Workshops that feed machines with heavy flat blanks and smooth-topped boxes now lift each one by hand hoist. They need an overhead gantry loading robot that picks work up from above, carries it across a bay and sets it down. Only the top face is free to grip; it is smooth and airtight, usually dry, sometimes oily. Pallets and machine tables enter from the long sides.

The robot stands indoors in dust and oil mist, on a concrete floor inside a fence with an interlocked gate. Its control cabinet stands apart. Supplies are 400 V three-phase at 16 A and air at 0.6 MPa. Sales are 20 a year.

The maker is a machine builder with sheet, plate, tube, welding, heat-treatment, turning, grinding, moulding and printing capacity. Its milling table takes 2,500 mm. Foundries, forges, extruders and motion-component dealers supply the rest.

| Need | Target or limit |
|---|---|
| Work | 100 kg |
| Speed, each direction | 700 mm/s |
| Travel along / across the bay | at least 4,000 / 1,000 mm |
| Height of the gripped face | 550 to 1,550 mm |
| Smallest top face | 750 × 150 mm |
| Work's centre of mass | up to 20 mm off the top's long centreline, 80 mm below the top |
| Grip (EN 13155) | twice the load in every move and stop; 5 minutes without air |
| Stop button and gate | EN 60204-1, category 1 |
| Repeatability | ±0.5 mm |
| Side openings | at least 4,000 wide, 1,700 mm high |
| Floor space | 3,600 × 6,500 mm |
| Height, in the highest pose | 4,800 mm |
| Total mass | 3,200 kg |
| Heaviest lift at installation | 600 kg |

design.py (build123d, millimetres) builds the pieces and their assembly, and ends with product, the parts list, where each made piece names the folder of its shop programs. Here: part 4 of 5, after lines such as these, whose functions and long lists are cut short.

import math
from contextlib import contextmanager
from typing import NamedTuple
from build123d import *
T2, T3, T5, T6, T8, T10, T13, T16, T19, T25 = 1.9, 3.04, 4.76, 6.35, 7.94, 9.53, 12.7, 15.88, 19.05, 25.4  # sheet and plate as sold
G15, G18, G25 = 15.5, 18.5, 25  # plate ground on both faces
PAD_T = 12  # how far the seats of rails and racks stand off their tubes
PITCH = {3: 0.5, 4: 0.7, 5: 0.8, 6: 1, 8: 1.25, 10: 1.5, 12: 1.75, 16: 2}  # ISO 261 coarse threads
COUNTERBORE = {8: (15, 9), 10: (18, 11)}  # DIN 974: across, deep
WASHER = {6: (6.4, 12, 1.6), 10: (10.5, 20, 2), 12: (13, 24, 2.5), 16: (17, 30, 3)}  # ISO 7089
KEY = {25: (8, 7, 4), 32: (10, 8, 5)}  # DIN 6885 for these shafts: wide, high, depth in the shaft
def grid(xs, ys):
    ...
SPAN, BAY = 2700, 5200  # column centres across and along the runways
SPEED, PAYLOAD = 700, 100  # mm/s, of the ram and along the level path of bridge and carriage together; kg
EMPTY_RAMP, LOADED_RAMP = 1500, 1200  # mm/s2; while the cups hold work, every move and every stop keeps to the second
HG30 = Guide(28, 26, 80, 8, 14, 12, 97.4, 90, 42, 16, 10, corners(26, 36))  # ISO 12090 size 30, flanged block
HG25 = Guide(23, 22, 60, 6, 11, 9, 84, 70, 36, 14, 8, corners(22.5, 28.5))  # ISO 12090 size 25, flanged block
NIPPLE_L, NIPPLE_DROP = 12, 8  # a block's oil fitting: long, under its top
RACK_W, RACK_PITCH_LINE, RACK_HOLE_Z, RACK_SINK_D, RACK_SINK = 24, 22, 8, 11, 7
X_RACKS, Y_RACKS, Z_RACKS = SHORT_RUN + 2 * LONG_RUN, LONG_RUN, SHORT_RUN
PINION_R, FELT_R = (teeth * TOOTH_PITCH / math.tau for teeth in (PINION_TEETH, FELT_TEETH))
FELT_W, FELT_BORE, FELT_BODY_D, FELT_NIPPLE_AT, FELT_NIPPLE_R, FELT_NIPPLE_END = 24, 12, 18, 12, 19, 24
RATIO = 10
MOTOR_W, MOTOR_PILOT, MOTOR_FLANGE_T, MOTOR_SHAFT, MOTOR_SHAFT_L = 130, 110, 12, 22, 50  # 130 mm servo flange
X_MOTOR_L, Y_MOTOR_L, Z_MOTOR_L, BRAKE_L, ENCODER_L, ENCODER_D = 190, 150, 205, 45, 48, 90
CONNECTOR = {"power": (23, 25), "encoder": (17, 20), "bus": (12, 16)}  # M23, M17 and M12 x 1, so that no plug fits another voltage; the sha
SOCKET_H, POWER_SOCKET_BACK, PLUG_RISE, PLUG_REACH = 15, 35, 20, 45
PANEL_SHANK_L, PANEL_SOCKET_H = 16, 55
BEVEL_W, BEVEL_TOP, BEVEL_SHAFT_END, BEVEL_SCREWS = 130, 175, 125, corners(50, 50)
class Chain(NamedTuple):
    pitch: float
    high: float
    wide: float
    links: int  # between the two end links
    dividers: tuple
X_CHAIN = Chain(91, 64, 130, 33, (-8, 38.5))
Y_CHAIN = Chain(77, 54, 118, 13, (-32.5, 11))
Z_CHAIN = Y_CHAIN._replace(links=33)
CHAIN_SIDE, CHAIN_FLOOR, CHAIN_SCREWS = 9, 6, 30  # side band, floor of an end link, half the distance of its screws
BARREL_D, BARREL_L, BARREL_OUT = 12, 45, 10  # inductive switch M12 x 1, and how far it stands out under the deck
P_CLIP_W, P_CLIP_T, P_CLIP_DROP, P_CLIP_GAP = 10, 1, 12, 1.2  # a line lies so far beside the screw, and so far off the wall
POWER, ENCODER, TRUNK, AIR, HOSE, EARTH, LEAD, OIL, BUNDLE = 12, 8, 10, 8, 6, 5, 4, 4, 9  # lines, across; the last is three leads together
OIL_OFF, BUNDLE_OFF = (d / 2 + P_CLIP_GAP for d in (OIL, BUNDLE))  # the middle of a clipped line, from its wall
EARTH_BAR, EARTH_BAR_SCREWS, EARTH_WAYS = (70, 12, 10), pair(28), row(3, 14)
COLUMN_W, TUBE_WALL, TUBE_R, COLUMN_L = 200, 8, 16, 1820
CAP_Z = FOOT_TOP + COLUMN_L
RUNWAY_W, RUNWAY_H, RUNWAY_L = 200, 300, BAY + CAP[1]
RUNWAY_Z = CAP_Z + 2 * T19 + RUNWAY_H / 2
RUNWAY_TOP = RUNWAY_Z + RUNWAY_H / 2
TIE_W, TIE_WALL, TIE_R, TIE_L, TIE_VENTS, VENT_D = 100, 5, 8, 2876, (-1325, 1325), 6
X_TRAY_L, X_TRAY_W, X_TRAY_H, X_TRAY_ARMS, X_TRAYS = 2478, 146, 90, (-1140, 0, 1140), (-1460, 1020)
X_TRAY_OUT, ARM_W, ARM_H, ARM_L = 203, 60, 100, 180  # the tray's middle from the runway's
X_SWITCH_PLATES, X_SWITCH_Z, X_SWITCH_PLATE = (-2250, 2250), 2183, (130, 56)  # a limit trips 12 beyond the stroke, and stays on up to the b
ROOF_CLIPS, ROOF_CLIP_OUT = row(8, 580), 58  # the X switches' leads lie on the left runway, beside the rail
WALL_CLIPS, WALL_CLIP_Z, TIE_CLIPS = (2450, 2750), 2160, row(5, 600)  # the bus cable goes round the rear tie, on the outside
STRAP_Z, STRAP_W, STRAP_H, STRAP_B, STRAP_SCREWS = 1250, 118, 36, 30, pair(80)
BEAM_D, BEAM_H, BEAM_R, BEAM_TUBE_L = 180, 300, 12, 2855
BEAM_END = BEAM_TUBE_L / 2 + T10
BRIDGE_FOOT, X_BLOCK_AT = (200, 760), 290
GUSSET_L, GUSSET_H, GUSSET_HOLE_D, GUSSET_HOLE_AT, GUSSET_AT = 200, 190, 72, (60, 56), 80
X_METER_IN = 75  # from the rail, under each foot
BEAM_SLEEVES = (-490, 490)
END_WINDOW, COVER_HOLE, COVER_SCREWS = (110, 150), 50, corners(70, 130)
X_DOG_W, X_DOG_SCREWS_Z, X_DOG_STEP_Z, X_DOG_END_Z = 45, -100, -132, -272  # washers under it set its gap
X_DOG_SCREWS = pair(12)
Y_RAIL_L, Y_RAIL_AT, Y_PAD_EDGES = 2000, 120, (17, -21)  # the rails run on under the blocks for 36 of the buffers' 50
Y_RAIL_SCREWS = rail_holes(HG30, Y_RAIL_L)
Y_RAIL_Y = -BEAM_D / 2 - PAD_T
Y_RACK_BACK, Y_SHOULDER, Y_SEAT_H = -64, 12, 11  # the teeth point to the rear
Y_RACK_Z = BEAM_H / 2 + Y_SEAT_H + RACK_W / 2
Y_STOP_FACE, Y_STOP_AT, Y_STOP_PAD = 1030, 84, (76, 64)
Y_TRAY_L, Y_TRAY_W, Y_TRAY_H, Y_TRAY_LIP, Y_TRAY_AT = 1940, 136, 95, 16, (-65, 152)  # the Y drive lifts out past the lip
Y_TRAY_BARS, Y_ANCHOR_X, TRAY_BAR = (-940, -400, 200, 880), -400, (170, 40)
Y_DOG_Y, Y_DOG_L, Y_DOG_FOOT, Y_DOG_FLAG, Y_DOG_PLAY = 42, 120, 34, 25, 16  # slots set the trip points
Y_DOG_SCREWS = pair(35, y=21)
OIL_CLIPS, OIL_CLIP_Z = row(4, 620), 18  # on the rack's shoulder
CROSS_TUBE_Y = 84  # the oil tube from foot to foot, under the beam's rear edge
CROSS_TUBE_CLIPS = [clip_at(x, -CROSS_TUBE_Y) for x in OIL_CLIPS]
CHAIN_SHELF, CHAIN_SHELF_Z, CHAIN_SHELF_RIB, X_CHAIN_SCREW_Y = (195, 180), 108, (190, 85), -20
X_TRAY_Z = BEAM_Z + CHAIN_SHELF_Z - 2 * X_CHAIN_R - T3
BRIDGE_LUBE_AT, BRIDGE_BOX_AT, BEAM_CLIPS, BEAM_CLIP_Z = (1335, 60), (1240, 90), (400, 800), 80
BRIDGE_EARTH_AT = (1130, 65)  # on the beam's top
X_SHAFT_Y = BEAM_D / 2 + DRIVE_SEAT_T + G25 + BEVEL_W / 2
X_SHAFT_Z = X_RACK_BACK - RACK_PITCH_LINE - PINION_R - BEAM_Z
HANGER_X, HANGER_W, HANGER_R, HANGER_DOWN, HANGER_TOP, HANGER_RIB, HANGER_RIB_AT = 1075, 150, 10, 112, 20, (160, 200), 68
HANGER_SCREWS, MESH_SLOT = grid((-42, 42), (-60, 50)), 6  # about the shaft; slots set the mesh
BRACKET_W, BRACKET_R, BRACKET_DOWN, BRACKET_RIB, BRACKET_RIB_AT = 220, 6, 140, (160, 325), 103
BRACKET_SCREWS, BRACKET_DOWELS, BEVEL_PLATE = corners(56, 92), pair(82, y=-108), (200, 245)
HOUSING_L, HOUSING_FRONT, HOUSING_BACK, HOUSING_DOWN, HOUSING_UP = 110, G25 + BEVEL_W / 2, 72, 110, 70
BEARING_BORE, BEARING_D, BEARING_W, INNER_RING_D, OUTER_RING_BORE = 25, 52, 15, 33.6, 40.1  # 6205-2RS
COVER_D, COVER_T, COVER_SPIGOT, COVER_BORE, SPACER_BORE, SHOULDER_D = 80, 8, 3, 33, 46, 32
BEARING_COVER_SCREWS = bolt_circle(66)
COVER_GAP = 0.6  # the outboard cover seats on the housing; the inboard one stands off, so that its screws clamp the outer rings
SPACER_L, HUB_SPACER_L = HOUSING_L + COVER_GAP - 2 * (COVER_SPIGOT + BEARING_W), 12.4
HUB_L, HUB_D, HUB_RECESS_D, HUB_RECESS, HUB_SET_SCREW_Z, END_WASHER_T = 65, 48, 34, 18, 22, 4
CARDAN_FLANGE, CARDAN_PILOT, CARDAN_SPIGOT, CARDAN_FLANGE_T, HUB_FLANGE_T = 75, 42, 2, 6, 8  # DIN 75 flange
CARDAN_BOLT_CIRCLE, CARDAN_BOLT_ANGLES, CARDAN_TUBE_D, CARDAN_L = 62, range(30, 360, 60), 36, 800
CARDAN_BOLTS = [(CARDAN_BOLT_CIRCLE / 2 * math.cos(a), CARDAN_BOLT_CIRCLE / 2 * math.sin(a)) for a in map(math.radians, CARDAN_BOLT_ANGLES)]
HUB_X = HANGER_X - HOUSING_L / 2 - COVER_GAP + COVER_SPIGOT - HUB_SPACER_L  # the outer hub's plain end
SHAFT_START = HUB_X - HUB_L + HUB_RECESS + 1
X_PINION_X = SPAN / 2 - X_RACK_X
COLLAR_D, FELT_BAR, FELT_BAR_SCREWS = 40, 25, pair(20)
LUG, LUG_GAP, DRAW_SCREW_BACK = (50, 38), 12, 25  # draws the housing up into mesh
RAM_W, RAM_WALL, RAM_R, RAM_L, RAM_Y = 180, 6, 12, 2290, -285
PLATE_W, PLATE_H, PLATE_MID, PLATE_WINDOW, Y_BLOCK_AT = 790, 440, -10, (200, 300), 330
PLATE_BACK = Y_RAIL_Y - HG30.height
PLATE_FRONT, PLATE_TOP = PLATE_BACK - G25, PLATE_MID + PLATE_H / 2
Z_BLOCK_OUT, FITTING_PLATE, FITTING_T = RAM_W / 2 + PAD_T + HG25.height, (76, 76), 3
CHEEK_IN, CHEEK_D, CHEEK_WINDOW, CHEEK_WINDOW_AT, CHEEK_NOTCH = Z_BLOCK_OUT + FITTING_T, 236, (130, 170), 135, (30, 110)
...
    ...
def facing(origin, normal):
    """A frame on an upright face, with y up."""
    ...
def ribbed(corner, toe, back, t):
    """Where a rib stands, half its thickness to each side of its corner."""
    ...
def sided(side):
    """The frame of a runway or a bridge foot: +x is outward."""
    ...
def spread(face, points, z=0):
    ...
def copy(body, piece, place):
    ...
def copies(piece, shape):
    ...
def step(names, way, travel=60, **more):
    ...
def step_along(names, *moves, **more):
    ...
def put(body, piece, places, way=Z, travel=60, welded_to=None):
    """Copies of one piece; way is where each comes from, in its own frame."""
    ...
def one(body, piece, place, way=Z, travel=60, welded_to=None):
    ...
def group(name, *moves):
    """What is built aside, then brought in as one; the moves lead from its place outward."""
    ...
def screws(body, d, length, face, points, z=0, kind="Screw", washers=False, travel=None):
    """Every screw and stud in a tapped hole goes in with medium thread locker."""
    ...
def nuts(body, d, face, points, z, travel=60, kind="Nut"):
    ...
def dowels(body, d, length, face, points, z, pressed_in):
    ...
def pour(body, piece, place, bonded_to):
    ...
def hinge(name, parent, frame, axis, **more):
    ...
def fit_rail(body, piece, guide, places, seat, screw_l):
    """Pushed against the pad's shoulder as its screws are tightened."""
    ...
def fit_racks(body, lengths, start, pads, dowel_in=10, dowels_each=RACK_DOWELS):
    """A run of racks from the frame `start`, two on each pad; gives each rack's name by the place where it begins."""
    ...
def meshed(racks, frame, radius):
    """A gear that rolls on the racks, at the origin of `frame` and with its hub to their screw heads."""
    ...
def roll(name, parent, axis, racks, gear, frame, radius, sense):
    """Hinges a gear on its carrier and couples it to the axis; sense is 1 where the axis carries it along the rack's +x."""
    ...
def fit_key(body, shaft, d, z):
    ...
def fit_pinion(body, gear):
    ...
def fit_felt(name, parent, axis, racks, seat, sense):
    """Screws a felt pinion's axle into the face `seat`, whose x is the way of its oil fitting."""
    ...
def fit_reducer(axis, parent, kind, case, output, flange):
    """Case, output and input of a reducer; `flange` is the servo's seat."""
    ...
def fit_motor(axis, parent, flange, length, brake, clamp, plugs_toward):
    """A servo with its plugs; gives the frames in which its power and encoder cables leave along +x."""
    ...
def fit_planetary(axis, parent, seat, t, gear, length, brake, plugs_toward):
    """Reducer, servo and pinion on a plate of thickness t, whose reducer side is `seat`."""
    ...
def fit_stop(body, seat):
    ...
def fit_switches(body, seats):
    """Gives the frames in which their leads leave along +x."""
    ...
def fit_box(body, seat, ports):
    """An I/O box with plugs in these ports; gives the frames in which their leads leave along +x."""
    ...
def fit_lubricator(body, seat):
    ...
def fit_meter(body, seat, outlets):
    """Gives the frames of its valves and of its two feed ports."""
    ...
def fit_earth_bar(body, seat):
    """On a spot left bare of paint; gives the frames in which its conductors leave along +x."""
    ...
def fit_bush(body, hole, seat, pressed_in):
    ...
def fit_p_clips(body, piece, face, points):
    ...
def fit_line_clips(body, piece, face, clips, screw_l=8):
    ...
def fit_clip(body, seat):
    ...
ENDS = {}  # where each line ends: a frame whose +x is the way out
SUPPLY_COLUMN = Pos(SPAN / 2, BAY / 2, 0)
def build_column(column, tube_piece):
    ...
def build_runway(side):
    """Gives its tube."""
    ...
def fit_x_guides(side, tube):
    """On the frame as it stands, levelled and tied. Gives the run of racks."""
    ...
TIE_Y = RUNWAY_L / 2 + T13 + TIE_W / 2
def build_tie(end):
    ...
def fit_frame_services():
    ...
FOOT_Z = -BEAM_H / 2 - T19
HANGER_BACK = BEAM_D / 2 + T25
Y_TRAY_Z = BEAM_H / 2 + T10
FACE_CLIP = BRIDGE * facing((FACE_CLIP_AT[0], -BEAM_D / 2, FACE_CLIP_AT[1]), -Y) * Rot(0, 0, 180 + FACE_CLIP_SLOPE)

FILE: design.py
def build_bridge():
    """Gives the Y racks."""
    half, depth = BEAM_H / 2, BEAM_D / 2
    feet = [BRIDGE * sided(side) * Pos(0, 0, FOOT_Z) for side in SIDES]
    left_end = BRIDGE * facing((-BEAM_TUBE_L / 2, 0, 0), -X)
    stop_pads = [BRIDGE * on((side * Y_STOP_FACE, -depth, up * Y_STOP_AT), -Y, -side * X) for side, up in grid(SIDES, SIDES)]
    with group("bridge", Z * 600):
        tube = one("bridge", "Bridge tube", BRIDGE)
        put("bridge", "Bridge sleeve", [BRIDGE * facing((x, 0, 0), -Y) for x in BEAM_SLEEVES], Z, BEAM_D, [tube])
        one("bridge", "Open end plate", left_end, welded_to=[tube])
        right_end = one("bridge", "Blind end plate", BRIDGE * facing((BEAM_TUBE_L / 2, 0, 0), X), welded_to=[tube])
        for place in feet:
            foot = one("bridge", "Bridge foot", place, -Z, welded_to=[tube])
            gussets = [place * ribbed((a * GUSSET_AT, b * depth, T19), b * Y, Z, T13) for a, b in grid(SIDES, SIDES)]
            put("bridge", "Foot gusset", gussets, X, GUSSET_L, [tube, foot])
        put("bridge", "Y rail pad", [BRIDGE * facing((0, -depth, up * Y_RAIL_AT), -Y) for up in SIDES], welded_to=[tube])
        put("bridge", "Y stop pad", stop_pads, welded_to=[tube])
        rack_pad = one("bridge", "Y rack pad", BRIDGE * Pos(0, Y_RACK_BACK, half), welded_to=[tube])
        put("bridge", "Tray bar", [BRIDGE * on((x, Y_TRAY_AT[1], half), Z, Y) for x in Y_TRAY_BARS], welded_to=[tube])
        shelf = one("bridge", "Chain shelf", BRIDGE * Pos(BEAM_END, 0, CHAIN_SHELF_Z - T8), X, welded_to=[right_end])
        one("bridge", "Chain shelf rib", BRIDGE * ribbed((BEAM_END, 0, CHAIN_SHELF_Z - T8), X, -Z, T8), Y, 100, [right_end, shelf])
        for x, piece, rib_at in ((-HANGER_X, "Hanger", HANGER_RIB_AT), (HANGER_X, "Hanger", HANGER_RIB_AT), (0, "Reducer bracket", BRACKET_RIB_AT)):
            plate = one("bridge", piece, BRIDGE * facing((x, depth, X_SHAFT_Z), Y), welded_to=[tube])
            put("bridge", f"{piece} rib", [BRIDGE * ribbed((x + side * rib_at, depth, -half), -Y, -Z, T10) for side in SIDES], X, 200, [tube, plate])
            if x:
                one("bridge", "Draw lug", BRIDGE * Pos(x, HANGER_BACK, X_SHAFT_Z + HOUSING_UP + LUG_GAP), Y, welded_to=[plate])
        for up in SIDES:
            fit_rail("bridge", "Y rail", HG30, Y_RAIL_SCREWS, BRIDGE * facing((0, Y_RAIL_Y, up * Y_RAIL_AT), -Y), 25)
        for side in SIDES[::-1]:
            blocks = [CARRIAGE * on((side * Y_BLOCK_AT, Y_RAIL_Y, up * Y_RAIL_AT), -Y, X if side == up == -1 else -X) for up in SIDES]
            step([copy("carriage", "Block 30", place) for place in blocks], X * side, 220 if side < 0 else 1260)
        racks = fit_racks("bridge", Y_RACKS, BRIDGE * on((sum(Y_RACKS) / 2, Y_RACK_BACK, Y_RACK_Z), Y, -X), [rack_pad])
        for pad in stop_pads:
            fit_stop("bridge", pad * Pos(0, 0, T16))
        dowels("bridge", 8, 24, feet[0] * UNDER, X_BLOCK_STOPS, -T19, "Bridge foot-1")  # the left rail leads; the right blocks follow their rail
        ENDS["X meters"] = [fit_meter("bridge", foot * on((-X_METER_IN, 0, 0), -Z, Y), 3) for foot in feet]
        for foot in feet:
            screws("bridge", 10, 16, foot, X_BLOCKS, T19, "Set screw")
    for k, foot in enumerate(feet, 1):
        screws("bridge", 10, 30, foot, X_BLOCK_SCREWS, T19)  # tightened once the resin has set
        for chock in spread(foot, X_BLOCKS, FOOT_SEAT_Z):
            pour("bridge", "Block chock", chock, [f"Bridge foot-{k}"])
    one("bridge", "End cover", left_end * Pos(0, 0, T10))
    screws("bridge", 5, 12, left_end, COVER_SCREWS, T10 + T3, "Button screw")
    dog = left_end * Pos(0, X_DOG_SCREWS_Z, T10 + T3)
    one("bridge", "X dog", dog)
    screws("bridge", 5, 16, dog, X_DOG_SCREWS, T3, "Button screw")
    for piece, places, screws_x in (("Y dog", Y_DOGS, 0), ("Y slow dog", SLOW_DOGS, SLOW_DOG_FOOT_X)):
        for dog in spread(BRIDGE, grid(places, [Y_DOG_Y]), half):
            one("bridge", piece, dog)
            screws("bridge", 5, 12, dog, moved(Y_DOG_SCREWS, screws_x, 0), T3, "Button screw")
    shoulder = BRIDGE * facing((0, Y_RACK_BACK - Y_SHOULDER, half + OIL_CLIP_Z), -Y)
    fit_p_clips("bridge", "Tube clip", shoulder, grid(OIL_CLIPS, [0]))
    fit_p_clips("bridge", "Tube clip", FACE_CLIP, [(0, 0)])
    fit_line_clips("bridge", "Tube clip", BRIDGE * on((0, 0, -half), -Z), CROSS_TUBE_CLIPS)
    return racks


def build_x_drive(racks):
    """racks: the left run and the right one."""
    middle = BRIDGE * Pos(0, X_SHAFT_Y, X_SHAFT_Z)
    key_way = way_of(meshed(racks[0], middle, PINION_R), -X)
    shaft_at = lambda side, x, out=1: middle * on((side * x, 0, 0), side * out * X, key_way)
    hubs = {}

    def fit_set_screw(hub):
        one("X pinion", "Set screw M6x8", hub * on((BEARING_BORE / 2 + KEY[BEARING_BORE][1] - KEY[BEARING_BORE][2] + 8, 0, HUB_SET_SCREW_Z), X, Z))

    bracket = middle * facing((0, -X_SHAFT_Y + BEAM_D / 2, 0), -Y)
    with group("X drive", Y * 300):
        flange = middle * on((0, 0, BEVEL_TOP), Z, Y)
        names = fit_reducer("X", "bridge", "Bevel", middle * on((0, 0, 0), Z, Y), shaft_at(1, 0), flange)
        step(names, Z)
        plate_place = middle * facing((0, -BEVEL_W / 2, 0), -Y)
        plate = one("bridge", "X reducer plate", plate_place)
        screws("bridge", 8, 30, plate_place, BEVEL_SCREWS, G25 - COUNTERBORE[8][1])
        ENDS["X motor"] = fit_motor("X", "bridge", flange, X_MOTOR_L, 0, names[2], -Y)
        for side in SIDES:
            hub = shaft_at(side, HUB_X - 2 * HUB_L - CARDAN_L)
            fit_key("X pinion", hub, BEARING_BORE, HUB_SET_SCREW_Z)
            hubs[side] = one("X pinion", "Flange hub", hub), hub
    screws("bridge", 12, 45, bracket, BRACKET_SCREWS)
    dowels("bridge", 8, 40, bracket, BRACKET_DOWELS, -41, plate)

    ENDS["X felts"] = []
    for side, run in zip(SIDES, racks):
        housing = middle * on((side * HANGER_X - HOUSING_L / 2, 0, 0), X, Y)
        cover_x = {1: HANGER_X + HOUSING_L / 2, -1: HANGER_X - HOUSING_L / 2 - COVER_GAP}
        shaft, face = shaft_at(side, SHAFT_START), lambda out: middle * on((side * cover_x[out], 0, 0), side * out * X, Y)
        bearings = [shaft * Pos(0, 0, SHAFT_SHOULDER - z) for z in (BEARING_W, 2 * BEARING_W + SPACER_L)]
        with group(f"pinion housing {side}", Z * -300):
            one("X pinion", "Pinion shaft", shaft)
            one("bridge", "Bearing cover", face(1), -Z, 200)
            for bearing in bearings:
                rings = [copy("X pinion", "Bearing inner ring", bearing), copy("bridge", "Bearing outer ring", bearing)]
                step(rings, -side * X, 200)
                if bearing is bearings[0]:
                    one("X pinion", "Inner spacer", bearing * Pos(0, 0, -SPACER_L), -Z, 200)
                    one("bridge", "Outer spacer", bearing * Pos(0, 0, -SPACER_L), -Z, 200)
            one("bridge", "Pinion housing", housing, -side * Z, 200)
            one("bridge", "Bearing cover", face(-1), travel=80)
            for out in SIDES:
                screws("bridge", 5, 20, face(out), BEARING_COVER_SCREWS, COVER_T)
            one("X pinion", "Hub spacer", shaft_at(side, HUB_X), -Z, 80)
            fit_key("X pinion", shaft, BEARING_BORE, KEY_FROM_END)
            hub = shaft_at(side, HUB_X, -1)
            one("X pinion", "Flange hub", hub)
            one("X pinion", "End washer", hub * Pos(0, 0, HUB_L - HUB_RECESS))
            screws("X pinion", 8, 20, hub, [(0, 0)], HUB_L - HUB_RECESS + END_WASHER_T)
            fit_set_screw(hub)
            gear = shaft_at(side, X_PINION_X, -1)
            pinion = fit_pinion("X pinion", gear)
            holder = middle * on((side * HANGER_X, HOUSING_BACK, X_FELT_AT[1]), Y, side * X)
            one("bridge", "X felt holder", holder)
            screws("bridge", 6, 40, holder, FELT_BAR_SCREWS, FELT_BAR)
            seat = middle * on((side * (HANGER_X + HOUSING_L / 2), *X_FELT_AT), side * X, Z)
            fit_felt(f"X felt {'left' if side < 0 else 'right'}", "bridge", "X", run, seat, -side)
            ENDS["X felts"].append(seat * Pos(FELT_NIPPLE_R, 0, FELT_NIPPLE_AT))
        if side < 0:  # the right pinion turns with it, on the same line of shafts
            roll("X pinion", "bridge", "X", run, pinion, gear, PINION_R, 1)
        screws("bridge", 10, 45, middle * Pos(side * HANGER_X, DRAW_SCREW_BACK - HOUSING_FRONT, 0), [(0, 0)], HOUSING_UP + LUG_GAP + T13, washers=True)
        screws("bridge", 12, 45, bracket * Pos(side * HANGER_X, 0, 0), HANGER_SCREWS, washers=True)
        cardan, (inner_hub, inner_place) = shaft_at(side, HUB_X - HUB_L - CARDAN_L), hubs[side]
        step_along([copy("X pinion", "Cardan shaft", cardan)], X * -side * 2.5, Y * 150, aside={inner_hub: xyz(X * -side * 5)})
        for end in (cardan, cardan * on((0, 0, CARDAN_L), -Z)):
            for bolt in CARDAN_BOLTS:
                behind, before = end * Pos(*bolt, -HUB_FLANGE_T) * UNDER, end * Pos(*bolt, CARDAN_FLANGE_T)
                for piece, place, travel in (("Washer M6", behind, 3), ("Bolt M6x25", behind * Pos(0, 0, WASHER[6][2]), 26), ("Lock nut M6", before, 11)):
                    step_along([copy("X pinion", piece, place)], way_of(place, Z) * travel, way_of(end, Vector(bolt)))
        fit_set_screw(inner_place)


def fit_bridge_services():
    tray = BRIDGE * Pos(*Y_TRAY_AT, Y_TRAY_Z)
    one("bridge", "Y chain tray", tray, Y, 400)
    screws("bridge", 6, 12, tray, grid([x - Y_TRAY_AT[0] for x in Y_TRAY_BARS if x != Y_ANCHOR_X], (-CHAIN_SCREWS, CHAIN_SCREWS)), T3, "Button screw")
    back = lambda x, z: BRIDGE * facing((x, BEAM_D / 2, z), Y)
    for x in BEAM_CLIPS:
        fit_clip("bridge", back(x, BEAM_CLIP_Z))
    ENDS["bridge box"] = fit_box("bridge", back(*BRIDGE_BOX_AT) * Rot(0, 0, 180), (3, 8, 9))
    ENDS["bridge lubricator"] = fit_lubricator("bridge", BRIDGE * Pos(*BRIDGE_LUBE_AT, BEAM_H / 2))
    ENDS["bridge earth"] = fit_earth_bar("bridge", BRIDGE * Pos(*BRIDGE_EARTH_AT, BEAM_H / 2))


# ================================================================ carriage, ram and head
PLATE = CARRIAGE * facing((0, PLATE_BACK, 0), -Y)
DECK = CARRIAGE * Pos(0, 0, DECK_TOP)

CHEEKS = [CARRIAGE * on((side * CHEEK_IN, PLATE_FRONT, PLATE_MID), side * X, -Y) for side in SIDES]
Y_FELT_SEAT = DECK * on((*Y_FELT, 0), -Z, -Y)
Z_FELT_SEAT = CARRIAGE * on((Z_FELT[0], PLATE_FRONT, Z_FELT[1]), -Y)
TANK = RAM * Pos(0, TANK_Y, RAM_L + T8)


def build_carriage(racks):
    with group("carriage", Y * -300):
        plate = one("carriage", "Carriage plate", PLATE)
        for piece, place in zip(("Left cheek", "Right cheek"), CHEEKS):
            one("carriage", piece, place, X)
        screws("carriage", 10, 30, PLATE * UNDER, under(PLATE_CHEEK_SCREWS), -COUNTERBORE[10][1])
        dowels("carriage", 8, 40, PLATE * UNDER, under(PLATE_CHEEK_DOWELS), -G25 - DOWEL_IN, plate)
        dowels("carriage", 8, 24, PLATE * UNDER, under(Y_BLOCK_STOPS), -DOWEL_IN, plate)  # by these the plate hangs on the upper blocks
        ENDS["Y meter"] = fit_meter("carriage", CARRIAGE * on((Y_METER_AT[0], PLATE_BACK, Y_METER_AT[1]), Y, -Z), 5)
        fit_line_clips("carriage", "Tube clip", PLATE * UNDER, Y_OIL_CLIPS)
        fit_line_clips("carriage", "Tube clip", PLATE * top(G25), Z_OIL_CLIPS)
        for side, place in zip(SIDES, CHEEKS):
            fit_line_clips("carriage", "Tube clip", place * UNDER, CHEEK_OIL_CLIPS[side])
    screws("carriage", 10, 25, PLATE, Y_BLOCK_SCREWS, G25 - COUNTERBORE[10][1])
    one("carriage", "Deck", DECK * Pos(0, 0, -G18), travel=150)
    screws("carriage", 10, 25, DECK, grid(DECK_SCREWS, [DECK_EDGE_Y]), -COUNTERBORE[10][1])
    dowels("carriage", 8, 32, DECK, grid(DECK_DOWELS, [DECK_EDGE_Y]), -G18 - DOWEL_IN, plate)
    ENDS["Z meter"] = fit_meter("carriage", PLATE * Pos(*Z_METER_AT, G25) * Rot(0, 0, 90), 5)

    seat = DECK * Pos(*Y_PINION, G15)
    gear = meshed(racks, seat, PINION_R)
    with group("Y drive", Y * 8, Z * 200):
        one("carriage", "Y reducer plate", seat * Pos(0, 0, -G15))
        pinion, ENDS["Y motor"] = fit_planetary("Y", "carriage", seat * Rot(0, 0, 90), G15, gear, Y_MOTOR_L, 0, Y)
    roll("Y pinion", "carriage", "Y", racks, pinion, gear, PINION_R, -1)
    screws("carriage", 10, 35, seat, Y_PLATE_SCREWS, washers=True)
    holder = DECK * Pos(*Y_FELT, 0)
    with group("Y felt", Y * 5, Z * 100):
        one("carriage", "Y felt holder", holder)
        fit_felt("Y felt", "carriage", "Y", racks, Y_FELT_SEAT, -1)
    screws("carriage", 6, 25, holder, FELT_HOLDER_SCREWS, T13)
    switches = [DECK * Pos(*at, lift - G18 - BARREL_OUT) for at, lift in zip(Y_SWITCHES, Y_SWITCH_LIFTS)]
    put("carriage", "Barrel switch", switches)  # each is screwed down onto its dog, turned back by the gap and locked, all from above
    put("carriage", "Thin nut M12", spread(DECK, Y_SWITCHES))
    ENDS["Y switches"] = [switch * on((0, 0, BARREL_L), X, Z) for switch in switches]


def build_ram():
    """Gives the Z racks."""
    half = RAM_W / 2
    flanks = [RAM * on((side * half, 0, 0), side * X, Z) for side in SIDES]
    arms = [RAM * on((side * half, BUFFER_ARM_Y, BUFFER_ARM_Z), Z, side * X) for side in SIDES]
    rear = RAM * on((0, half, REAR_ARM_Z), Z, Y)
    with group("ram", Y * -400):
        tube = one("ram", "Ram tube", RAM)
        with group("stub", Z * -60):
            end = one("ram", "Ram end plate", RAM * Pos(0, 0, -T13), welded_to=[tube])
            neck = one("ram", "Neck", RAM * Pos(0, 0, -T13 - NECK_L), -Z, welded_to=[end])
            flange = one("ram", "Tool flange", RAM * Pos(0, 0, FLANGE_Z), -Z, welded_to=[neck])
        cap = one("ram", "Ram cap", RAM * Pos(0, 0, RAM_L), welded_to=[tube])
        put("ram", "Z rail pad", flanks, welded_to=[tube])
        bar = one("ram", "Z rack bar", RAM * on((Z_RACK_BACK, Z_RACK_Y - RAM_Y - RACK_W / 2 - PAD_T, Z_RACK_START + sum(Z_RACKS) / 2), Y, Z), -Y, welded_to=[tube])
        one("ram", "Z chain arm", RAM * facing((0, -half, Z_TOW_Z), -Y), welded_to=[tube])
        for place in arms:
            arm = one("ram", "Buffer arm", place, X, welded_to=[tube])
            one("ram", "Buffer arm rib", place * ribbed((0, 0, T13), X, Z, T10), X, welded_to=[tube, arm])
        rear_arm = one("ram", "Rear buffer arm", rear * Pos(0, 0, -T13), X, welded_to=[tube])
        put("ram", "Buffer arm rib", [rear * ribbed((0, side * REAR_ARM_RIB_AT, -T13), X, -Z, T10) for side in SIDES], X, welded_to=[tube, rear_arm])
        for flank in flanks:
            fit_rail("ram", "Z rail", HG25, Z_RAIL_HOLES, flank * Pos(Z_RAIL_MID, 0, PAD_T), 20)
        for up in SIDES[::-1]:
            blocks = [CARRIAGE * on((side * (half + PAD_T), RAM_Y, PLATE_MID + up * Z_BLOCK_AT), side * X, -up * Z) for side in SIDES]
            step([copy("carriage", "Block 25", place) for place in blocks], -Z, 820)
        for flank in flanks:
            stop = flank * Pos(Z_STOP_Z, 0, PAD_T)
            one("ram", "Z stop", stop)
            screws("ram", 8, 35, stop, Z_STOP_SCREWS, Z_STOP[2] - COUNTERBORE[8][1])
        buffers = [arm * on((CHEEK_X - half, 0, 0), -Z) for arm in arms] + [rear * Pos(REAR_BUFFER_OUT, 0, 0)]
        put("ram", "Buffer", buffers)
        put("ram", "Lock nut M8", [buffer * UNDER * Pos(0, 0, T13) for buffer in buffers])
        fit_bush("ram", RAM_CAP_HOLE, RAM * Pos(*RAM_CAP_HOLE_AT, RAM_L + T8), cap)
        with group("tank", Z * 600):
            one("ram", "Vacuum tank", TANK)
            one("ram", "Tank bar", TANK)
            one("ram", "Thin nut M20", TANK * top(T6))
        screws("ram", 6, 16, TANK, TANK_BAR_SCREWS, T6)
        fit_bush("ram", LEAD_HOLE_D, RAM * Pos(*LEAD_HOLE, FLANGE_Z + G15), flange)
        racks = fit_racks("ram", Z_RACKS, RAM * on((Z_RACK_BACK, Z_RACK_Y - RAM_Y, Z_RACK_START), -X, Z), [bar])
        for z in Z_DOGS:
            dog = RAM * on((Z_DOG_X[1], -half, z), -Y, -Z)
            one("ram", "Z dog", dog)
            screws("ram", 4, 8, dog, Z_DOG_SCREWS, T2, "Button screw")
    for place in CHEEKS:
        put("carriage", "Fitting plate", [place * Pos(*at, -FITTING_T) * Rot(0, 0, 90) for at in Z_BLOCKS], -Y, CHEEK_D)
        screws("carriage", 8, 40, place, Z_BLOCK_SCREWS, G25)
    front = CARRIAGE * facing((0, FRONT_Y, 0), -Y)
    with group("front plate", Y * -100):
        one("carriage", "Front plate", front)
        for piece, clips in FRONT_CLIPS.items():
            fit_line_clips("carriage", piece, front * UNDER, clips, 6)
        ENDS["Z switches"] = fit_switches("carriage", [front * on((*at, 0), -Z) for at in Z_SWITCHES])
    screws("carriage", 6, 16, front, FRONT_SCREWS, T6, "Button screw")
    return racks


def build_z_drive(racks):
    """The lock holds the ram at any height while its servo is changed; the whole drive comes off with the ram down on its buffers."""
    foot_place = DECK * Pos(Z_PINION[0], PLATE_FRONT, 0)
    seat = CARRIAGE * on((Z_PINION[0], PLATE_FRONT + SEATED_T, Z_PINION[1]), Y, Z)
    gear = meshed(racks, seat, PINION_R)
    lock = CARRIAGE * on((LOCK_X, PLATE_FRONT, LOCK_Z), -Y)
    teeth = lock * on((0, -LOCK_TEETH_L / 2, LOCK_H + RACK_W / 2), X, Y)
    with group("Z drive", X * -400):
        foot = one("carriage", "Z drive foot", foot_place)
        upright = one("carriage", "Z drive upright", CARRIAGE * facing((Z_PINION[0], PLATE_FRONT, Z_PINION[1]), Y), Y, welded_to=[foot])
        put("carriage", "Z drive rib", [foot_place * ribbed((side * UPRIGHT_RIB_AT, G18, G15), Y, Z, T10) for side in SIDES], X, 150, [foot, upright])
        pinion, ENDS["Z motor"] = fit_planetary("Z", "carriage", seat, SEATED_T, gear, Z_MOTOR_L, BRAKE_L, -Y)
        fit_felt("Z felt", "carriage", "Z", racks, Z_FELT_SEAT, -1)
        one("carriage", "Lock slide", lock)
        screws("carriage", 8, 30, lock, LOCK_SCREWS, LOCK_FOOT_T)
        one("carriage", "Lock teeth", teeth, Y)
        screws("carriage", 6, 25, lock, grid([RACK_HOLE_Z], LOCK_TEETH_SCREWS), LOCK_H + RACK_W - RACK_SINK)
        screws("carriage", 8, 35, lock * on((LOCK_DRAW_AT, LOCK_LUG[1], LOCK_H + RACK_W / 2), Y), [(0, 0)])
    roll("Z pinion", "carriage", "Z", racks, pinion, gear, PINION_R, -1)
    screws("carriage", 10, 35, foot_place, Z_FOOT_SCREWS, G15, washers=True)


def fit_carriage_services():
    tow = DECK * Pos(TOW_X, TOW_Y, 0)
    with group("tow bracket", Z * 200):
        bracket = one("carriage", "Tow bracket", tow)
        one("carriage", "Tow bracket rib", tow * ribbed((0, T6, TOW_H - T6), Y, -Z, T5), X, 100, [bracket])
        one("carriage", "Tow foot rib", tow * ribbed((0, 0, T6), -Y, Z, T5), X, 100, [bracket])
    screws("carriage", 6, 16, tow, TOW_SCREWS, T6)
    one("carriage", "Chain spacer", PLATE * Pos(Z_CHAIN_X, Z_ANCHOR_Z, G25), -X, 200)
    ENDS["carriage box"] = fit_box("carriage", DECK * Pos(*CARRIAGE_BOX_AT, 0) * Rot(0, 0, 90), (0, 2, 1, 9, 5, 4, 6, 7, 8))
    fit_line_clips("carriage", "Bundle clip", CHEEKS[1] * top(G25), CHEEK_LEAD_CLIPS)
    fit_line_clips("carriage", "Bundle clip", DECK, DECK_LEAD_CLIPS)
    ENDS["carriage lubricator"] = fit_lubricator("carriage", DECK * Pos(*CARRIAGE_LUBE_AT, 0))
    ENDS["carriage earth"] = fit_earth_bar("carriage", DECK * Pos(*DECK_EARTH_AT, 0))
    fit_bush("carriage", OIL_HOLE_D, DECK * Pos(*OIL_HOLE, 0), "Deck-1")


UPPER_PLATE = RAM * Pos(0, 0, FLANGE_Z - T16)
LOWER_PLATE = RAM * Pos(0, 0, LOWER_PLATE_Z)


def build_head():
    plate = one("ram", "Upper head plate", UPPER_PLATE, -Z)
    screws("ram", 12, 30, UPPER_PLATE * UNDER, FLANGE_SCREWS)
    dowels("ram", 10, 28, UPPER_PLATE * UNDER, under(FLANGE_DOWELS), -30, plate)
    beside = [copy("ram", piece, UPPER_PLATE * facing((EJECTOR[0] / 2, y, -EJECTOR[2] / 2), X)) for piece, y in EJECTOR_SIDE.items()]
    step([copy("ram", "Ejector", UPPER_PLATE), *beside], -Z)
    screws("ram", 5, 40, UPPER_PLATE * UNDER, EJECTOR_SCREWS, EJECTOR[2])
    pads = spread(LOWER_PLATE, grid([0], PADS))
    elbows = [pad * Pos(0, 0, PAD_THREAD_L) * Rot(0, 0, turn) for pad, turn in zip(pads, (90, 180, 180, -90, -90))]
    with group("head", Z * -150):
        one("ram", "Lower head plate", LOWER_PLATE)
        put("ram", "Nut M10", spread(LOWER_PLATE, POSTS, T16))
        put("ram", "Head post", spread(LOWER_PLATE, POSTS, T16))
        put("ram", "Suction pad", pads, -Z)
        put("ram", "Suction cup", [pad * Pos(0, 0, PAD_FACE) for pad in pads], -Z)
        put("ram", "Thin nut M16", [pad * Pos(0, 0, T16) for pad in pads])
        put("ram", "Elbow", elbows)
        put("ram", "Port plug", [pad * facing((0, -PAD_STEM_D / 2, PAD_PORT_Z - PAD_STEM_L), -Y) for pad in pads])
    nuts("ram", 10, UPPER_PLATE, POSTS, T16, kind="Lock nut")
    ENDS["elbows"] = [elbow * Pos(ELBOW_REACH, 0, ELBOW_RISE) for elbow in elbows]


# ================================================================ drag chains
class Loop(NamedTuple):
    """A drag chain from its seat on one body, whose x points to the bend, to a point on the next."""
    chain: Chain
    piece: str
    bodies: tuple
    seat: Location
    tow: Vector
    screws: tuple


DRAG = {
    "X": Loop(X_CHAIN, "X chain", ("frame", "bridge"), on((SPAN / 2 + X_TRAY_OUT, X_TRAYS[1] + X_TRAY_ARMS[0], X_TRAY_Z + T3), Z, -Y),
              spot(BRIDGE, SPAN / 2 + X_TRAY_OUT, X_CHAIN_SCREW_Y, CHAIN_SHELF_Z), (16, 16)),
    "Y": Loop(Y_CHAIN, "Chain", ("bridge", "carriage"), BRIDGE * on((Y_ANCHOR_X, Y_TRAY_AT[1], Y_TRAY_Z + T3), Z, -X),
              spot(DECK, TOW_X, Y_TRAY_AT[1], TOW_H), (20, 12)),
    "Z": Loop(Z_CHAIN, "Chain", ("carriage", "ram"), PLATE * on((Z_CHAIN_X, Z_ANCHOR_Z, G25 + T16), Z, -Y),
              spot(RAM, Z_CHAIN_X, -RAM_W / 2 - T10, Z_TOW_Z), (40, 16)),
}


def chain_shape(axis, travel=0):
    """Pins and headings of all links, the end links too, from the first pin; and the radius of the bend."""
    chain, _, _, seat, tow, _ = DRAG[axis]
    tow = spot(seat.inverse(), tow)
    reach, radius = tow.X - travel, tow.Z / 2

    def track(s, straight):
        turn = min(max((s - straight) / radius, 0), math.pi)
        return min(s, straight) + radius * math.sin(turn) - max(s - straight - math.pi * radius, 0), radius * (1 - math.cos(turn))

    straight = (chain.links * chain.pitch - math.pi * radius + reach) / 2
    for _ in range(6):
        s, pins = 0, [(-chain.pitch, 0), (0, 0)]
        for _ in range(chain.links):
            for _ in range(8):
                s += chain.pitch - math.dist(track(s, straight), pins[-1])
            pins.append(track(s, straight))
        straight += (reach - pins[-1][0]) / 2
    headings = [math.degrees(math.atan2(abs(b[1] - a[1]), b[0] - a[0])) for a, b in zip(pins, pins[1:])]
    return pins, headings + [180], radius


def chain_bends(axis, travel=0):
    headings = chain_shape(axis, travel)[1]
    return {f"{axis} link {k + 1}": b - a for k, (a, b) in enumerate(zip(headings, headings[1:-1]))}


def hang_chain(axis):
    chain, piece, (fixed, moving), seat, _, screw_ls = DRAG[axis]
    pins, headings, radius = chain_shape(axis)
    bends, tightest = chain_bends(axis), 2 * math.degrees(math.asin(chain.pitch / 2 / radius))
    links = [seat * Pos(x + chain.pitch / 2, 0, z + chain.high / 2) * Rot(0, -heading, 0) for (x, z), heading in zip(pins, headings)]
    bodies, pin_axis = [fixed, *bends, moving], way_of(seat, -Y)
    floors = [link * Pos(chain.pitch / 2, 0, CHAIN_FLOOR - chain.high / 2) for link in (links[0], links[-1] * Rot(180, 0, 0))]
    way_in = (-X, 200) if axis == "Z" else (way_of(seat, Z), 70)  # the Z chain's end slides in behind the cheek's screws
    step([copy(fixed, f"{piece} end", links[0])], *way_in)
    screws(fixed, 6, screw_ls[0], floors[0], grid([0], (-CHAIN_SCREWS, CHAIN_SCREWS)))
    names = [copy(body, f"{piece} link", link) for body, link in zip(bends, links[1:])] + [copy(moving, f"{piece} end", links[-1] * Rot(180, 0, 0))]
    BENCHES[-1].extend({"put": [name], "in_place": "opened"} for name in names)  # each link springs open over the pins of the last
    screws(moving, 6, screw_ls[1], floors[1], grid([0], (-CHAIN_SCREWS, CHAIN_SCREWS)))
    for parent, (name, bend), link in zip(bodies, bends.items(), links[1:]):
        hinge(name, parent, link, pin_axis, range=[round(-bend, 3), round(tightest - bend, 3)], limp=True)
    LOOPS.append({"between": bodies[-2:], "at": xyz(links[-1].position), "axis": xyz(pin_axis)})
    ENDS[f"{axis} chain"] = [(body, link * Pos(chain.pitch / 2, 0, 0)) for body, link in zip(bodies, links)]


# ================================================================ cables, hoses and oil lines
BEND = 3.4  # least radius, in diameters
COLOURS = {"air": "#1c6fd8 plastic", "oil": "#e8e6dc plastic", "pipe": "steel", "earth": "#7fae2b plastic"}


def lay(body, frame, d, *corners, bend=BEND):
    """Points along straight runs and round their bends. A corner is (x, y, z) in `frame`, or a Vector where it lies."""
    corners = [corner if isinstance(corner, Vector) else spot(frame, corner) for corner in corners]
    ways = [(b - a).normalized() for a, b in zip(corners, corners[1:])]
    points = [(corners[0], ways[0])]
    for corner, a, b in zip(corners[1:], ways, ways[1:]):
        lead = bend * d * math.tan(math.radians(a.get_angle(b)) / 2)
        points += [(corner - a * lead, a), (corner + b * lead, b)] if lead > 0.5 else []
    points.append((corners[-1], ways[-1]))
    return [[body, xyz(point), xyz(way)] for point, way in points]


def alongside(corners, shift):
    """The corners of a line that starts so far beside these, and keeps its place in the bundle round every bend."""
    corners, shift = [Vector(corner) for corner in corners], Vector(shift)
    ways, line = [(b - a).normalized() for a, b in zip(corners, corners[1:])], [corners[0] + shift]
    for corner, a, b in zip(corners[1:], ways, ways[1:]):
        mitre = shift - a * shift.dot(b) / (1 + a.dot(b))
        line.append(corner + mitre)
        shift = mitre - b * mitre.dot(b)
    return [tuple(point) for point in (*line, corners[-1] + shift)]


def leave(end, straight):
    return end.position, spot(end, straight, 0, 0)


def arrive(end, straight):
    return leave(end, straight)[::-1]


def local(frame, end):
    return tuple((frame.inverse() * end).position)


def in_chain(axis, lane):
    return [[body, xyz(spot(link, 0, lane, 0)), xyz(way_of(link, X))] for body, link in ENDS[f"{axis} chain"][1:-1]]


def chain_mouth(axis, lane, moving):
    """A lane's frame in the middle of an end link; +x leads out of the chain."""
    link = ENDS[f"{axis} chain"][-moving][1] * Pos(0, lane, 0)
    return link if moving else link * Rot(0, 0, 180)


def through_grommet(line, *heights):
    x, off = GRIP_LANES[line]
    return [spot(SUPPLY_COLUMN, x, -COLUMN_W / 2 - off, STRAP_Z + z) for z in heights]


def cable(d, *runs, kind=None):
    CABLES.append({"d": d, "finish": COLOURS.get(kind, "black rubber"), "through": [point for run in runs for point in run]})


def lay_main_lines():
    """From the socket panel and the regulator up the column, along the tray and through the chains."""
    front, tray_end, tray_z, over_tray = (BAY - COLUMN_W) / 2, X_TRAYS[1] + X_TRAY_L / 2, X_TRAY_Z + 15, Y_TRAY_Z + 16
    box, carriage_box, hole = ENDS["bridge box"], ENDS["carriage box"], RAM_HOLES[0]
    beside = {"air": [*leave(ENDS["regulator"], 170), (SPAN / 2 + 105, front - 60, 1010)],
              "earth": [*leave(ENDS["frame earth"][0], 60), (SPAN / 2 + 108, front - 14, 1040)]}
    for line, lane in X_LANES.items():
        d, out = LINE_D[line.split()[-1]], SPAN / 2 + X_TRAY_OUT + lane
        start = beside[line] if line in beside else leave(ENDS["panel"][line], 90)
        run = lay("frame", Pos(), d, *start, *through_grommet(line, -100, 150), (out, tray_end + 80, CAP_Z - 60),
                  (out, tray_end + 80, tray_z), (out, 100, tray_z), *arrive(chain_mouth("X", lane, False), 100), bend=5) + in_chain("X", lane)
        mouth = chain_mouth("X", lane, True)
        _, y, z = local(BRIDGE, mouth)
        turn_at = lambda back: (mouth.position, (out, back, z))
        if line[0] == "X":
            back, (_, plug_y, plug_z), plug = (100, local(BRIDGE, ENDS["X motor"][0]), ENDS["X motor"][0]) if d == POWER else (116, local(BRIDGE, ENDS["X motor"][1]), ENDS["X motor"][1])
            cable(d, run, lay("bridge", BRIDGE, d, *turn_at(back if d == POWER else Y_TRAY_AT[1] - 12), (1340, back, 127), (1120, back, 127), (900, back, BEAM_CLIP_Z),
                              (330, back, BEAM_CLIP_Z), *arrive(plug, 110)))
            continue
        lane = Y_LANES[line]
        back = Y_TRAY_AT[1] - lane
        onward = [(-200, back, over_tray), *arrive(chain_mouth("Y", lane, False), 100)]
        if line == "trunk":
            cable(d, run, lay("bridge", BRIDGE, d, *turn_at(back), *arrive(box[1], 46)))
            run = lay("bridge", BRIDGE, d, *leave(box[2], 42), (1020, back, over_tray), *onward)
        elif line == "earth":
            bar = ENDS["bridge earth"]
            cable(d, run, lay("bridge", BRIDGE, d, *turn_at(back + 10), *arrive(bar[2], back + 10 - BRIDGE_EARTH_AT[1])), kind="earth")
            run = lay("bridge", BRIDGE, d, *leave(bar[0], back - BRIDGE_EARTH_AT[1]), (1040, back, over_tray), *onward)
        else:
            run += lay("bridge", BRIDGE, d, *turn_at(back), (1330, back, over_tray), *onward)
        run += in_chain("Y", lane)
        mouth, under_motor = chain_mouth("Y", lane, True), 295
        dive = [*leave(mouth, 85), (-262, back, under_motor)]
        if line == "air":
            ends = [*leave(mouth, 80), (-290, back - 30, 470), (-285, -70, 410), *arrive(chain_mouth("Z", Z_LANES["air"], False), 150)]
            to_head = [(-8, -62, hole + 50), (-12, -96, hole - 10), (-38, -96, hole - 120), *to_ejector(EJECTOR_INLET)]
            cable(d, run, lay("carriage", CARRIAGE, d, *ends), down_the_ram("air", d, 210, *to_head), kind="air")
        elif line == "earth":
            x = DECK_EARTH_AT[0] + EARTH_WAYS[2]
            ends = [mouth.position, (x, back, local(CARRIAGE, mouth)[2]), (x, back, 272), (x, 10, 272), *arrive(ENDS["carriage earth"][2], 50)]
            cable(d, run, lay("carriage", CARRIAGE, d, *ends), kind="earth")
        elif line == "trunk":
            cable(d, run, lay("carriage", CARRIAGE, d, *dive, (-60, back, under_motor), (20, back - 40, 350), *arrive(carriage_box[8], 68)))
        else:
            plug = ENDS[f"{line[0]} motor"][d == ENCODER]
            way = [*leave(mouth, 80), *arrive(plug, 40)] if line[0] == "Z" else [*dive, (70 if d == POWER else 85, back, under_motor), *arrive(plug, 65 if d == POWER else 85)]
            cable(d, run, lay("carriage", CARRIAGE, d, *way))
    to_chain = [*leave(carriage_box[3], 42), (-35, -125, 320), (-50, 25, 295), (-250, 25, 295), *arrive(chain_mouth("Z", Z_LANES["head"], False), 130)]
    to_head = [(-22, -70, hole + 50), (-28, -100, hole + 10), (-56, -106, hole - 40), (-48, -106, hole - 120), *to_ejector(EJECTOR_WIRE)]
    cable(HOSE, lay("carriage", CARRIAGE, HOSE, *to_chain), down_the_ram("head", HOSE, 190, *to_head))


def ejector_port(point):
    out = Vector(point[0], 0) if abs(point[0]) > EJECTOR[0] / 2 else Vector(0, point[1])
    return UPPER_PLATE * on((*point, -EJECTOR[2] / 2), Z, out.normalized())


def to_ejector(port):
    """Down through the bush in the tool flange."""
    x, y = math.copysign(5, port[0]), LEAD_HOLE[1]
    return [(x - 14, y + 8, 30), (x, y, FLANGE_Z + 45), (x, y, FLANGE_Z - T16 - EJECTOR[2] / 2), ejector_port(port).position]


def through_the_cap(line, top_z, end_z):
    """In at the bush of the ram's cap, and down its corner, past the tank."""
    (x, y), = moved([CAP_LANES[line]], *RAM_CAP_HOLE_AT)
    return [(x, y, top_z), (x, y, end_z)]


def down_the_ram(line, d, rise, *lower_end):
    """Through the Z chain, and down inside the ram to its lowest hole."""
    corners = [*leave(chain_mouth("Z", Z_LANES[line], True), rise), *through_the_cap(line, Z_TOW_Z + rise, lower_end[0][2] + 300), *lower_end]
    return in_chain("Z", Z_LANES[line]) + lay("ram", RAM, d, *corners)


def lay_head_hoses():
    for port, elbow, out, into in zip(EJECTOR_PORTS, ENDS["elbows"], (30, 45, 30, 20, 110), (25, 45, 42, 20, 50)):
        cable(HOSE, lay("ram", RAM, HOSE, *leave(ejector_port(port), out), *arrive(elbow, into)), kind="air")
    port, stem, rise = TANK * on((0, 0, TANK_PORT_Z), X, Z), UPPER_PLATE * on((0, 0, TANK_STEM_L), X, Z), 40
    cable(AIR, lay("ram", RAM, AIR, *leave(port, rise), *through_the_cap("vacuum", local(RAM, port)[2] + rise, RAM_HOLES[3]), *arrive(stem, 200)), kind="air")

def lay_sensor_leads():
    wall, box = -(SPAN + RUNWAY_W) / 2, ENDS["frame box"]
    off = ENCODER / 2 + P_CLIP_GAP  # the middle of a clip, from its wall
    for k, (switch, plug) in enumerate(zip(ENDS["X switches"], box)):
        (x, y, _), low, roof = switch.position, X_SWITCH_Z - 42 + 6 * k, RUNWAY_TOP + off
        lane, up, down = -SPAN / 2 - ROOF_CLIP_OUT - P_CLIP_DROP + LEAD * (k - 0.5), X_SWITCH_PLATES[0] + 86 - 6 * k, ROOF_CLIPS[-1] + 94 + 6 * k
        way = [(wall - 3, up, low), (wall - 3, up, roof), (lane, up + 50, roof), (lane, down - 50, roof), (wall - 3, down, roof), (wall - 3, down, low), (wall - 74 - 7 * k, down, low - 20)]
        cable(LEAD, lay("frame", Pos(), LEAD, switch.position, (x, y, low), *way * (y < 0), *arrive(plug, 20 + 7 * k), bend=3.1))
    front, inside, along_wall, behind = (BAY - COLUMN_W) / 2, SPAN / 2 - COLUMN_W / 2 - 12, WALL_CLIP_Z - P_CLIP_DROP, TIE_Y + TIE_W / 2 + off
    way = [*leave(box[3], 45), (wall - off, WALL_CLIPS[0] - 80, along_wall), (wall - off, behind, along_wall), (wall + 100, behind, RUNWAY_Z - P_CLIP_DROP),
           (SPAN / 2 - 40, behind, RUNWAY_Z - P_CLIP_DROP), (SPAN / 2 - 40, behind, CAP_Z - 260), (inside, BAY / 2 + 130, CAP_Z - 340), (inside, front - 26, STRAP_Z + 200),
           *through_grommet("switches", 80, -100), *arrive(ENDS["panel"]["switches"], 90)]
    cable(ENCODER, lay("frame", Pos(), ENCODER, *way))

    roof = BEAM_H / 2 + 7
    cable(HOSE, lay("bridge", BRIDGE, HOSE, *leave(ENDS["bridge lubricator"][1], 30), (965, 50, roof), (1000, 215, roof), *arrive(ENDS["bridge box"][0], 71)))

    box = ENDS["carriage box"]
    for switch, plug in zip(ENDS["Y switches"], (box[7], box[6], box[5])):
        cable(LEAD, lay("carriage", CARRIAGE, LEAD, *leave(switch, plug.position.Z + 24 - switch.position.Z), *arrive(plug, 24)))
    inside, level, riser, on_deck = FRONT_Y + BUNDLE_OFF, PLATE_MID + LEAD_LEVEL, PLATE_FRONT - LEAD_RISER, DECK_TOP + BUNDLE_OFF
    bundle = [(LEAD_LANE, inside, PLATE_MID), (LEAD_OUT, inside, PLATE_MID), (LEAD_OUT, inside, level), (LEAD_OUT, riser, level), (LEAD_OUT, riser, on_deck),
              (LEAD_OUT, LEAD_DECK_Y, on_deck), (LEAD_DECK_END, LEAD_DECK_Y, on_deck), (LEAD_DECK_END, LEAD_DECK_Y, on_deck + 30)]
    places = [(0, 0, 0.6 * LEAD), (0, 0.5 * LEAD, -0.3 * LEAD), (0, -0.5 * LEAD, -0.3 * LEAD)]  # of the three leads in the bundle
    for switch, plug, place, beside, high in zip(ENDS["Z switches"], box, places, (0, LEAD / 2, -LEAD / 2), (20, 20, 34)):
        z, (_, *way, last) = local(CARRIAGE, switch)[2], alongside(bundle, place)
        x, y = LEAD_LANE + beside, FRONT_Y + abs(beside) + LEAD / 2 + P_CLIP_GAP
        way = [(x, y, z), (x, y, PLATE_MID + math.copysign(60, z)), (x, *way[0][1:]), *way, (*last[:2], local(CARRIAGE, plug)[2] + high)]
        cable(LEAD, lay("carriage", CARRIAGE, LEAD, switch.position, *way, *arrive(plug, high)))
    slack = [(150, -255, 250), (255, -270, 200), (335, -245, 45), (410, -228, 15), (448, -205, 100), (412, -150, 250), (408, -97, 280), (130, -97, 280), (105, -80, 340)]
    cable(HOSE, lay("carriage", CARRIAGE, HOSE, *leave(ENDS["carriage lubricator"][1], 30), *slack, *arrive(box[4], 56), bend=4))


def lay_oil_lines():
    oil = lambda body, frame, *corners, **more: cable(OIL, lay(body, frame, OIL, *corners, **more), kind="oil")
    (_, left_ports), (_, right_ports) = ENDS["X meters"]
    edge = (Y_RACK_BACK - Y_SHOULDER - OIL_OFF, BEAM_H / 2 + OIL_CLIP_Z - P_CLIP_DROP)
    face, corner = -BEAM_D / 2 - OIL_OFF, (CROSS_TUBE_Y, -BEAM_H / 2 - OIL_OFF)
    clipped = [spot(FACE_CLIP, along, -P_CLIP_DROP, OIL_OFF) for along in (-90, 55)]
    oil("bridge", BRIDGE, *leave(ENDS["bridge lubricator"][0], 40), (1500, -40, 230), (1420, *edge), (-1040, *edge), (-1075, face - 4, BEAM_H / 2 + 4), *clipped,
        (-1230, face, -100), (-1190, face, -176), *arrive(left_ports[0], 37))
    oil("bridge", BRIDGE, *leave(left_ports[1], 24), (-1200, *corner), (1200, *corner), *arrive(right_ports[1], 24))
    for side, (valves, _), felt in zip(SIDES, ENDS["X meters"], ENDS["X felts"]):
        x, level = side * SPAN / 2, FOOT_Z - NIPPLE_DROP
        for valve in (valves[0], valves[2]):
            y = local(BRIDGE, valve)[1]
            oil("bridge", BRIDGE, valve.position, (x, y, level), (x, math.copysign(X_BLOCK_AT - HG30.block_l / 2 - NIPPLE_L, y), level + FOOT_SEAT_Z))
        turn = local(BRIDGE, valves[1] * Pos(16, 0, 0))
        oil("bridge", BRIDGE, valves[1].position, turn, (turn[0], 0, level - 28), *arrive(felt, level - 28 - local(BRIDGE, felt)[2]))

    valves, (through, feed) = ENDS["Z meter"]
    rear_valves, rear_ports = ENDS["Y meter"]
    cable(HOSE, lay("carriage", CARRIAGE, HOSE, *leave(ENDS["carriage lubricator"][0], 50), (450, -200, 300), (365, -205, 218), (435, -212, 90), *arrive(feed, 125), bend=6))
    oil("carriage", CARRIAGE, *leave(through, 118), *arrive(rear_ports[1], 58))
    pipe = lambda *corners: cable(OIL, lay("carriage", CARRIAGE, OIL, *corners), kind="pipe")
    on_plate, on_cheek = PLATE_FRONT - OIL_OFF, CHEEK_IN - OIL_OFF
    to_plate = lambda k: [*leave(valves[k], 15), (CHEEK_X + 45, on_plate, PLATE_MID + VALVES[k])]
    lane, nipple = Z_BLOCK_OUT - NIPPLE_DROP, Z_BLOCK_AT - HG25.block_l / 2 - NIPPLE_L
    for side, up in grid(SIDES, SIDES):
        k = Z_OIL_VALVES[side][up > 0]
        x, z, end = side * on_cheek, PLATE_MID + VALVES[k], PLATE_MID + up * nipple
        pipe(*to_plate(k), (x, on_plate, z), (x, RAM_Y, z), (x, RAM_Y, end - up * 40), (side * lane, RAM_Y, end - up * 10), (side * lane, RAM_Y, end))
    felt = Z_FELT_SEAT * Pos(FELT_NIPPLE_R, 0, FELT_NIPPLE_AT)
    pipe(*to_plate(Z_FELT_VALVE), (Z_FELT_RISER, on_plate, PLATE_MID + VALVES[Z_FELT_VALVE]), (Z_FELT_RISER, on_plate, DECK_TOP + 30), *arrive(felt, Z_FELT_RISER - local(CARRIAGE, felt)[0]))

    y, on_plate, nipple = local(CARRIAGE, rear_valves[0])[1], PLATE_BACK + OIL_OFF, HG30.block_l / 2 + NIPPLE_L
    inner, turn = Y_BLOCK_AT - nipple, Y_BLOCK_AT - nipple - 24
    for valve, up in ((rear_valves[0], 1), (rear_valves[4], -1)):
        oil("carriage", CARRIAGE, *leave(valve, local(CARRIAGE, valve)[0] - turn), (turn, y, up * Y_RAIL_AT), (inner, y, up * Y_RAIL_AT))
    across = lambda k: [*leave(rear_valves[k], 40), (turn - 30, on_plate, -VALVES[k]), (-turn, on_plate, -VALVES[k])]
    oil("carriage", CARRIAGE, *across(3), (-turn, y, -Y_RAIL_AT), (-inner, y, -Y_RAIL_AT))
    oil("carriage", CARRIAGE, *across(2), (-turn, on_plate, Y_OIL_OVER), (Y_OIL_OUT, on_plate, Y_OIL_OVER), (Y_OIL_OUT, y, Y_RAIL_AT), (-Y_BLOCK_AT - nipple, y, Y_RAIL_AT))
    _, y, z = local(CARRIAGE, rear_valves[1])
    felt, over = Y_FELT_SEAT * on((0, 0, -FELT_NIPPLE_END), X, -Z), 18
    oil("carriage", CARRIAGE, rear_valves[1].position, (Y_FELT[0], y, z), (Y_FELT[0], y, local(CARRIAGE, felt)[2] + over), *arrive(felt, over))


# ================================================================ the whole robot
def lay_out():
    for x, y in grid(SIDES, SIDES):
        build_column(Pos(x * SPAN / 2, y * BAY / 2, 0), "Supply column tube" if x == y == 1 else "Column tube")
    runways = [build_runway(side) for side in SIDES]
    for end in SIDES:
        build_tie(end)
    x_racks = [fit_x_guides(side, tube) for side, tube in zip(SIDES, runways)]
    fit_frame_services()
    y_racks = build_bridge()
    build_x_drive(x_racks)
    fit_bridge_services()
    build_carriage(y_racks)
    build_z_drive(build_ram())
    fit_carriage_services()
    build_head()
    for axis in DRAG:
        hang_chain(axis)
    with group("cable shelf", Z * 100):
        one("carriage", "Cable shelf", DECK)
        bolt = DECK * on((*SHELF_BOLT_AT, 0), -Z)
        one("carriage", "Nut M6", bolt)
        screws("carriage", 6, 60, bolt, [(0, 0)], SHELF_BOLT_DROP, "Bolt")
    screws("carriage", 6, 16, DECK, SHELF_SCREWS, T8)
    lay_main_lines()
    lay_head_hoses()
    lay_sensor_leads()
    lay_oil_lines()


def travelled(length, acceleration, t):
    """The part of a move of this length that is done after t seconds: it speeds up, runs at SPEED at most, and slows down."""
    speed = min(SPEED, math.sqrt(length * acceleration))
    ramp, run = speed / acceleration, length / speed
    gain = lambda since: max(t - since, 0) ** 2
    return acceleration / 2 * (gain(0) - gain(ramp) - gain(run) + gain(run + ramp)) / length


def pick_and_place(seconds=7.5, rate=12):
    """The ram fetches a part and waits for its vacuum, bridge and carriage take it across, and the ram sets it down; the chains roll along."""
    moves = [(0, EMPTY_RAMP, {"Z": -600}), (1.9, LOADED_RAMP, {"Z": 600}), (2.4, LOADED_RAMP, {"X": 1500, "Y": 1000}),
             (4.5, LOADED_RAMP, {"Z": -600}), (6.15, EMPTY_RAMP, {"Z": 600})]  # start, ramp, way
    show = []
    for k in range(1, round(seconds * rate) + 1):
        pose = {axis: sum(way.get(axis, 0) * travelled(math.hypot(*way.values()), ramp, k / rate - start) for start, ramp, way in moves) for axis in DRAG}
        for axis in DRAG:
            rest = chain_bends(axis)
            pose.update({name: bend - rest[name] for name, bend in chain_bends(axis, pose[axis]).items()})
        show.append({"move": {name: round(value, 4) + 0.0 for name, value in pose.items()}, "seconds": 1 / rate, "steady": True})
    return show


STEEL, HUB_STEEL, SHAFT_STEEL, ALUMINIUM = "mild steel S235", "steel C45", "alloy steel 42CrMo4", "aluminium 6061-T6"  # 42CrMo4 is bought quenched and tempered


def made(material, finish, *names, **more):
    return {name: {"folder": name.lower().replace(" ", "_"), "material": material, "finish": finish, **more} for name in names}


def bought(sold_as, material, finish, *names, **more):
    return {name: {"bought": sold_as, "material": material, "finish": finish, **more} for name in names}


def threads(d, face, points, length, pitch=None, male=False):
    """Threads that run into `face`."""
    return [{"male": male, "d": d, "pitch": pitch or PITCH[d], "from": xyz(spot(face, *p, 0)), "to": xyz(spot(face, *p, -length))} for p in points]


def standard_parts():
    """Screws, nuts, washers and dowels, by their names."""
    norms = {"Screw": "ISO4762", "Button screw": "ISO7380", "Set screw": "ISO4026", "Bolt": "ISO4017", "Stud": "ROD", "Nut": "ISO4032",
             "Lock nut": "ISO7040", "Washer": "ISO7089", "Dowel": "ISO2338"}
    named = [(name, *name.rsplit(" ", 1)) for name in PLACES if " " in name]
    return {name: {"bought": f"{norms[kind]} {size}", "finish": "steel" if kind == "Dowel" or size == "M10" else "blackened steel"} for name, kind, size in named if kind in norms}


def servo(axis, rating, length, brake, grams):
    name, socket = f"AC servo motor 130 flange, {rating}, 400 V, 3000 rpm, absolute encoder", lambda kind, r, z: threads(CONNECTOR[kind][0], on((r + SOCKET_H, 0, z), X, Y), [(0, 0)], 12, 1, True)
    return {**bought(name, "aluminium", BLACK, f"{axis} motor stator", grams=grams[0], threads=socket("power", MOTOR_W / 2, length - POWER_SOCKET_BACK)),
            **bought(name, "steel", "steel", f"{axis} motor rotor", grams=grams[1]),
            **bought(name, "aluminium", BLACK, f"{axis} encoder", grams=250, threads=socket("encoder", ENCODER_D / 2, ENCODER_L / 2)),
            **(bought(name, "steel", BLACK, "Z motor brake", grams=1800) if brake else {})}


def panel_sockets():
    """Each axis has a key coding of its own, and each voltage its size."""
    def socket(name, kind, coding, grams):
        d, shank_d = CONNECTOR[kind]
        shank = threads(shank_d, top(0), ORIGIN, PANEL_SHANK_L, 1.5, True)
        return bought(f"M{d} x 1 {kind} panel receptacle with cable gland, {coding}", "zinc", "nickel", name, grams=grams, threads=shank)

    pieces = socket("Bus socket", "bus", "A-coded", 40)
    for code, axis in enumerate(DRAG, 1):
        pieces |= socket(f"{axis} power socket", "power", f"key coding {code}", 130) | socket(f"{axis} encoder socket", "encoder", f"key coding {code}", 70)
    return pieces


def drive(axis, torque, efficiency, brake):
    rated = round(torque * RATIO * efficiency / PINION_R * 1000, -1)
    return {"joint": axis, "by": [f"{axis} motor stator-1", f"{axis} motor rotor-1"], "rated": rated, "peak": 3 * rated, "speed": SPEED, "brake": brake}


def slide(axis, parent, moves, frame, way, stroke):
    return {"name": axis, "type": "slide", "on": parent, "moves": moves, "at": xyz(frame.position), "axis": xyz(way), "range": list(stroke)}


if __name__ == "__main__":
    lay_out()
    assembly = Compound(children=[
        *copies("Floor plate", make_floor_plate()),  # Floor plate
        *copies("Anchor", make_anchor()),  # Anchor
        *copies("Column foot", make_column_foot()),  # Column foot
        *copies("Column tube", make_column_tube()),  # Column tube
        *copies("Column cap", make_column_cap()),  # Column cap
        *copies("Tall column rib", make_tall_column_rib()),  # Tall column rib
        *copies("Short column rib", make_short_column_rib()),  # Short column rib
        *copies("Supply column tube", make_supply_column_tube()),  # Supply column tube
        *copies("Left runway tube", make_left_runway_tube()),  # Left runway tube
        *copies("Runway sleeve", make_runway_sleeve()),  # Runway sleeve
        *copies("Saddle", make_saddle()),  # Saddle
        *copies("Runway end cap", make_runway_end_cap()),  # Runway end cap
        *copies("Outer saddle rib", make_outer_saddle_rib()),  # Outer saddle rib
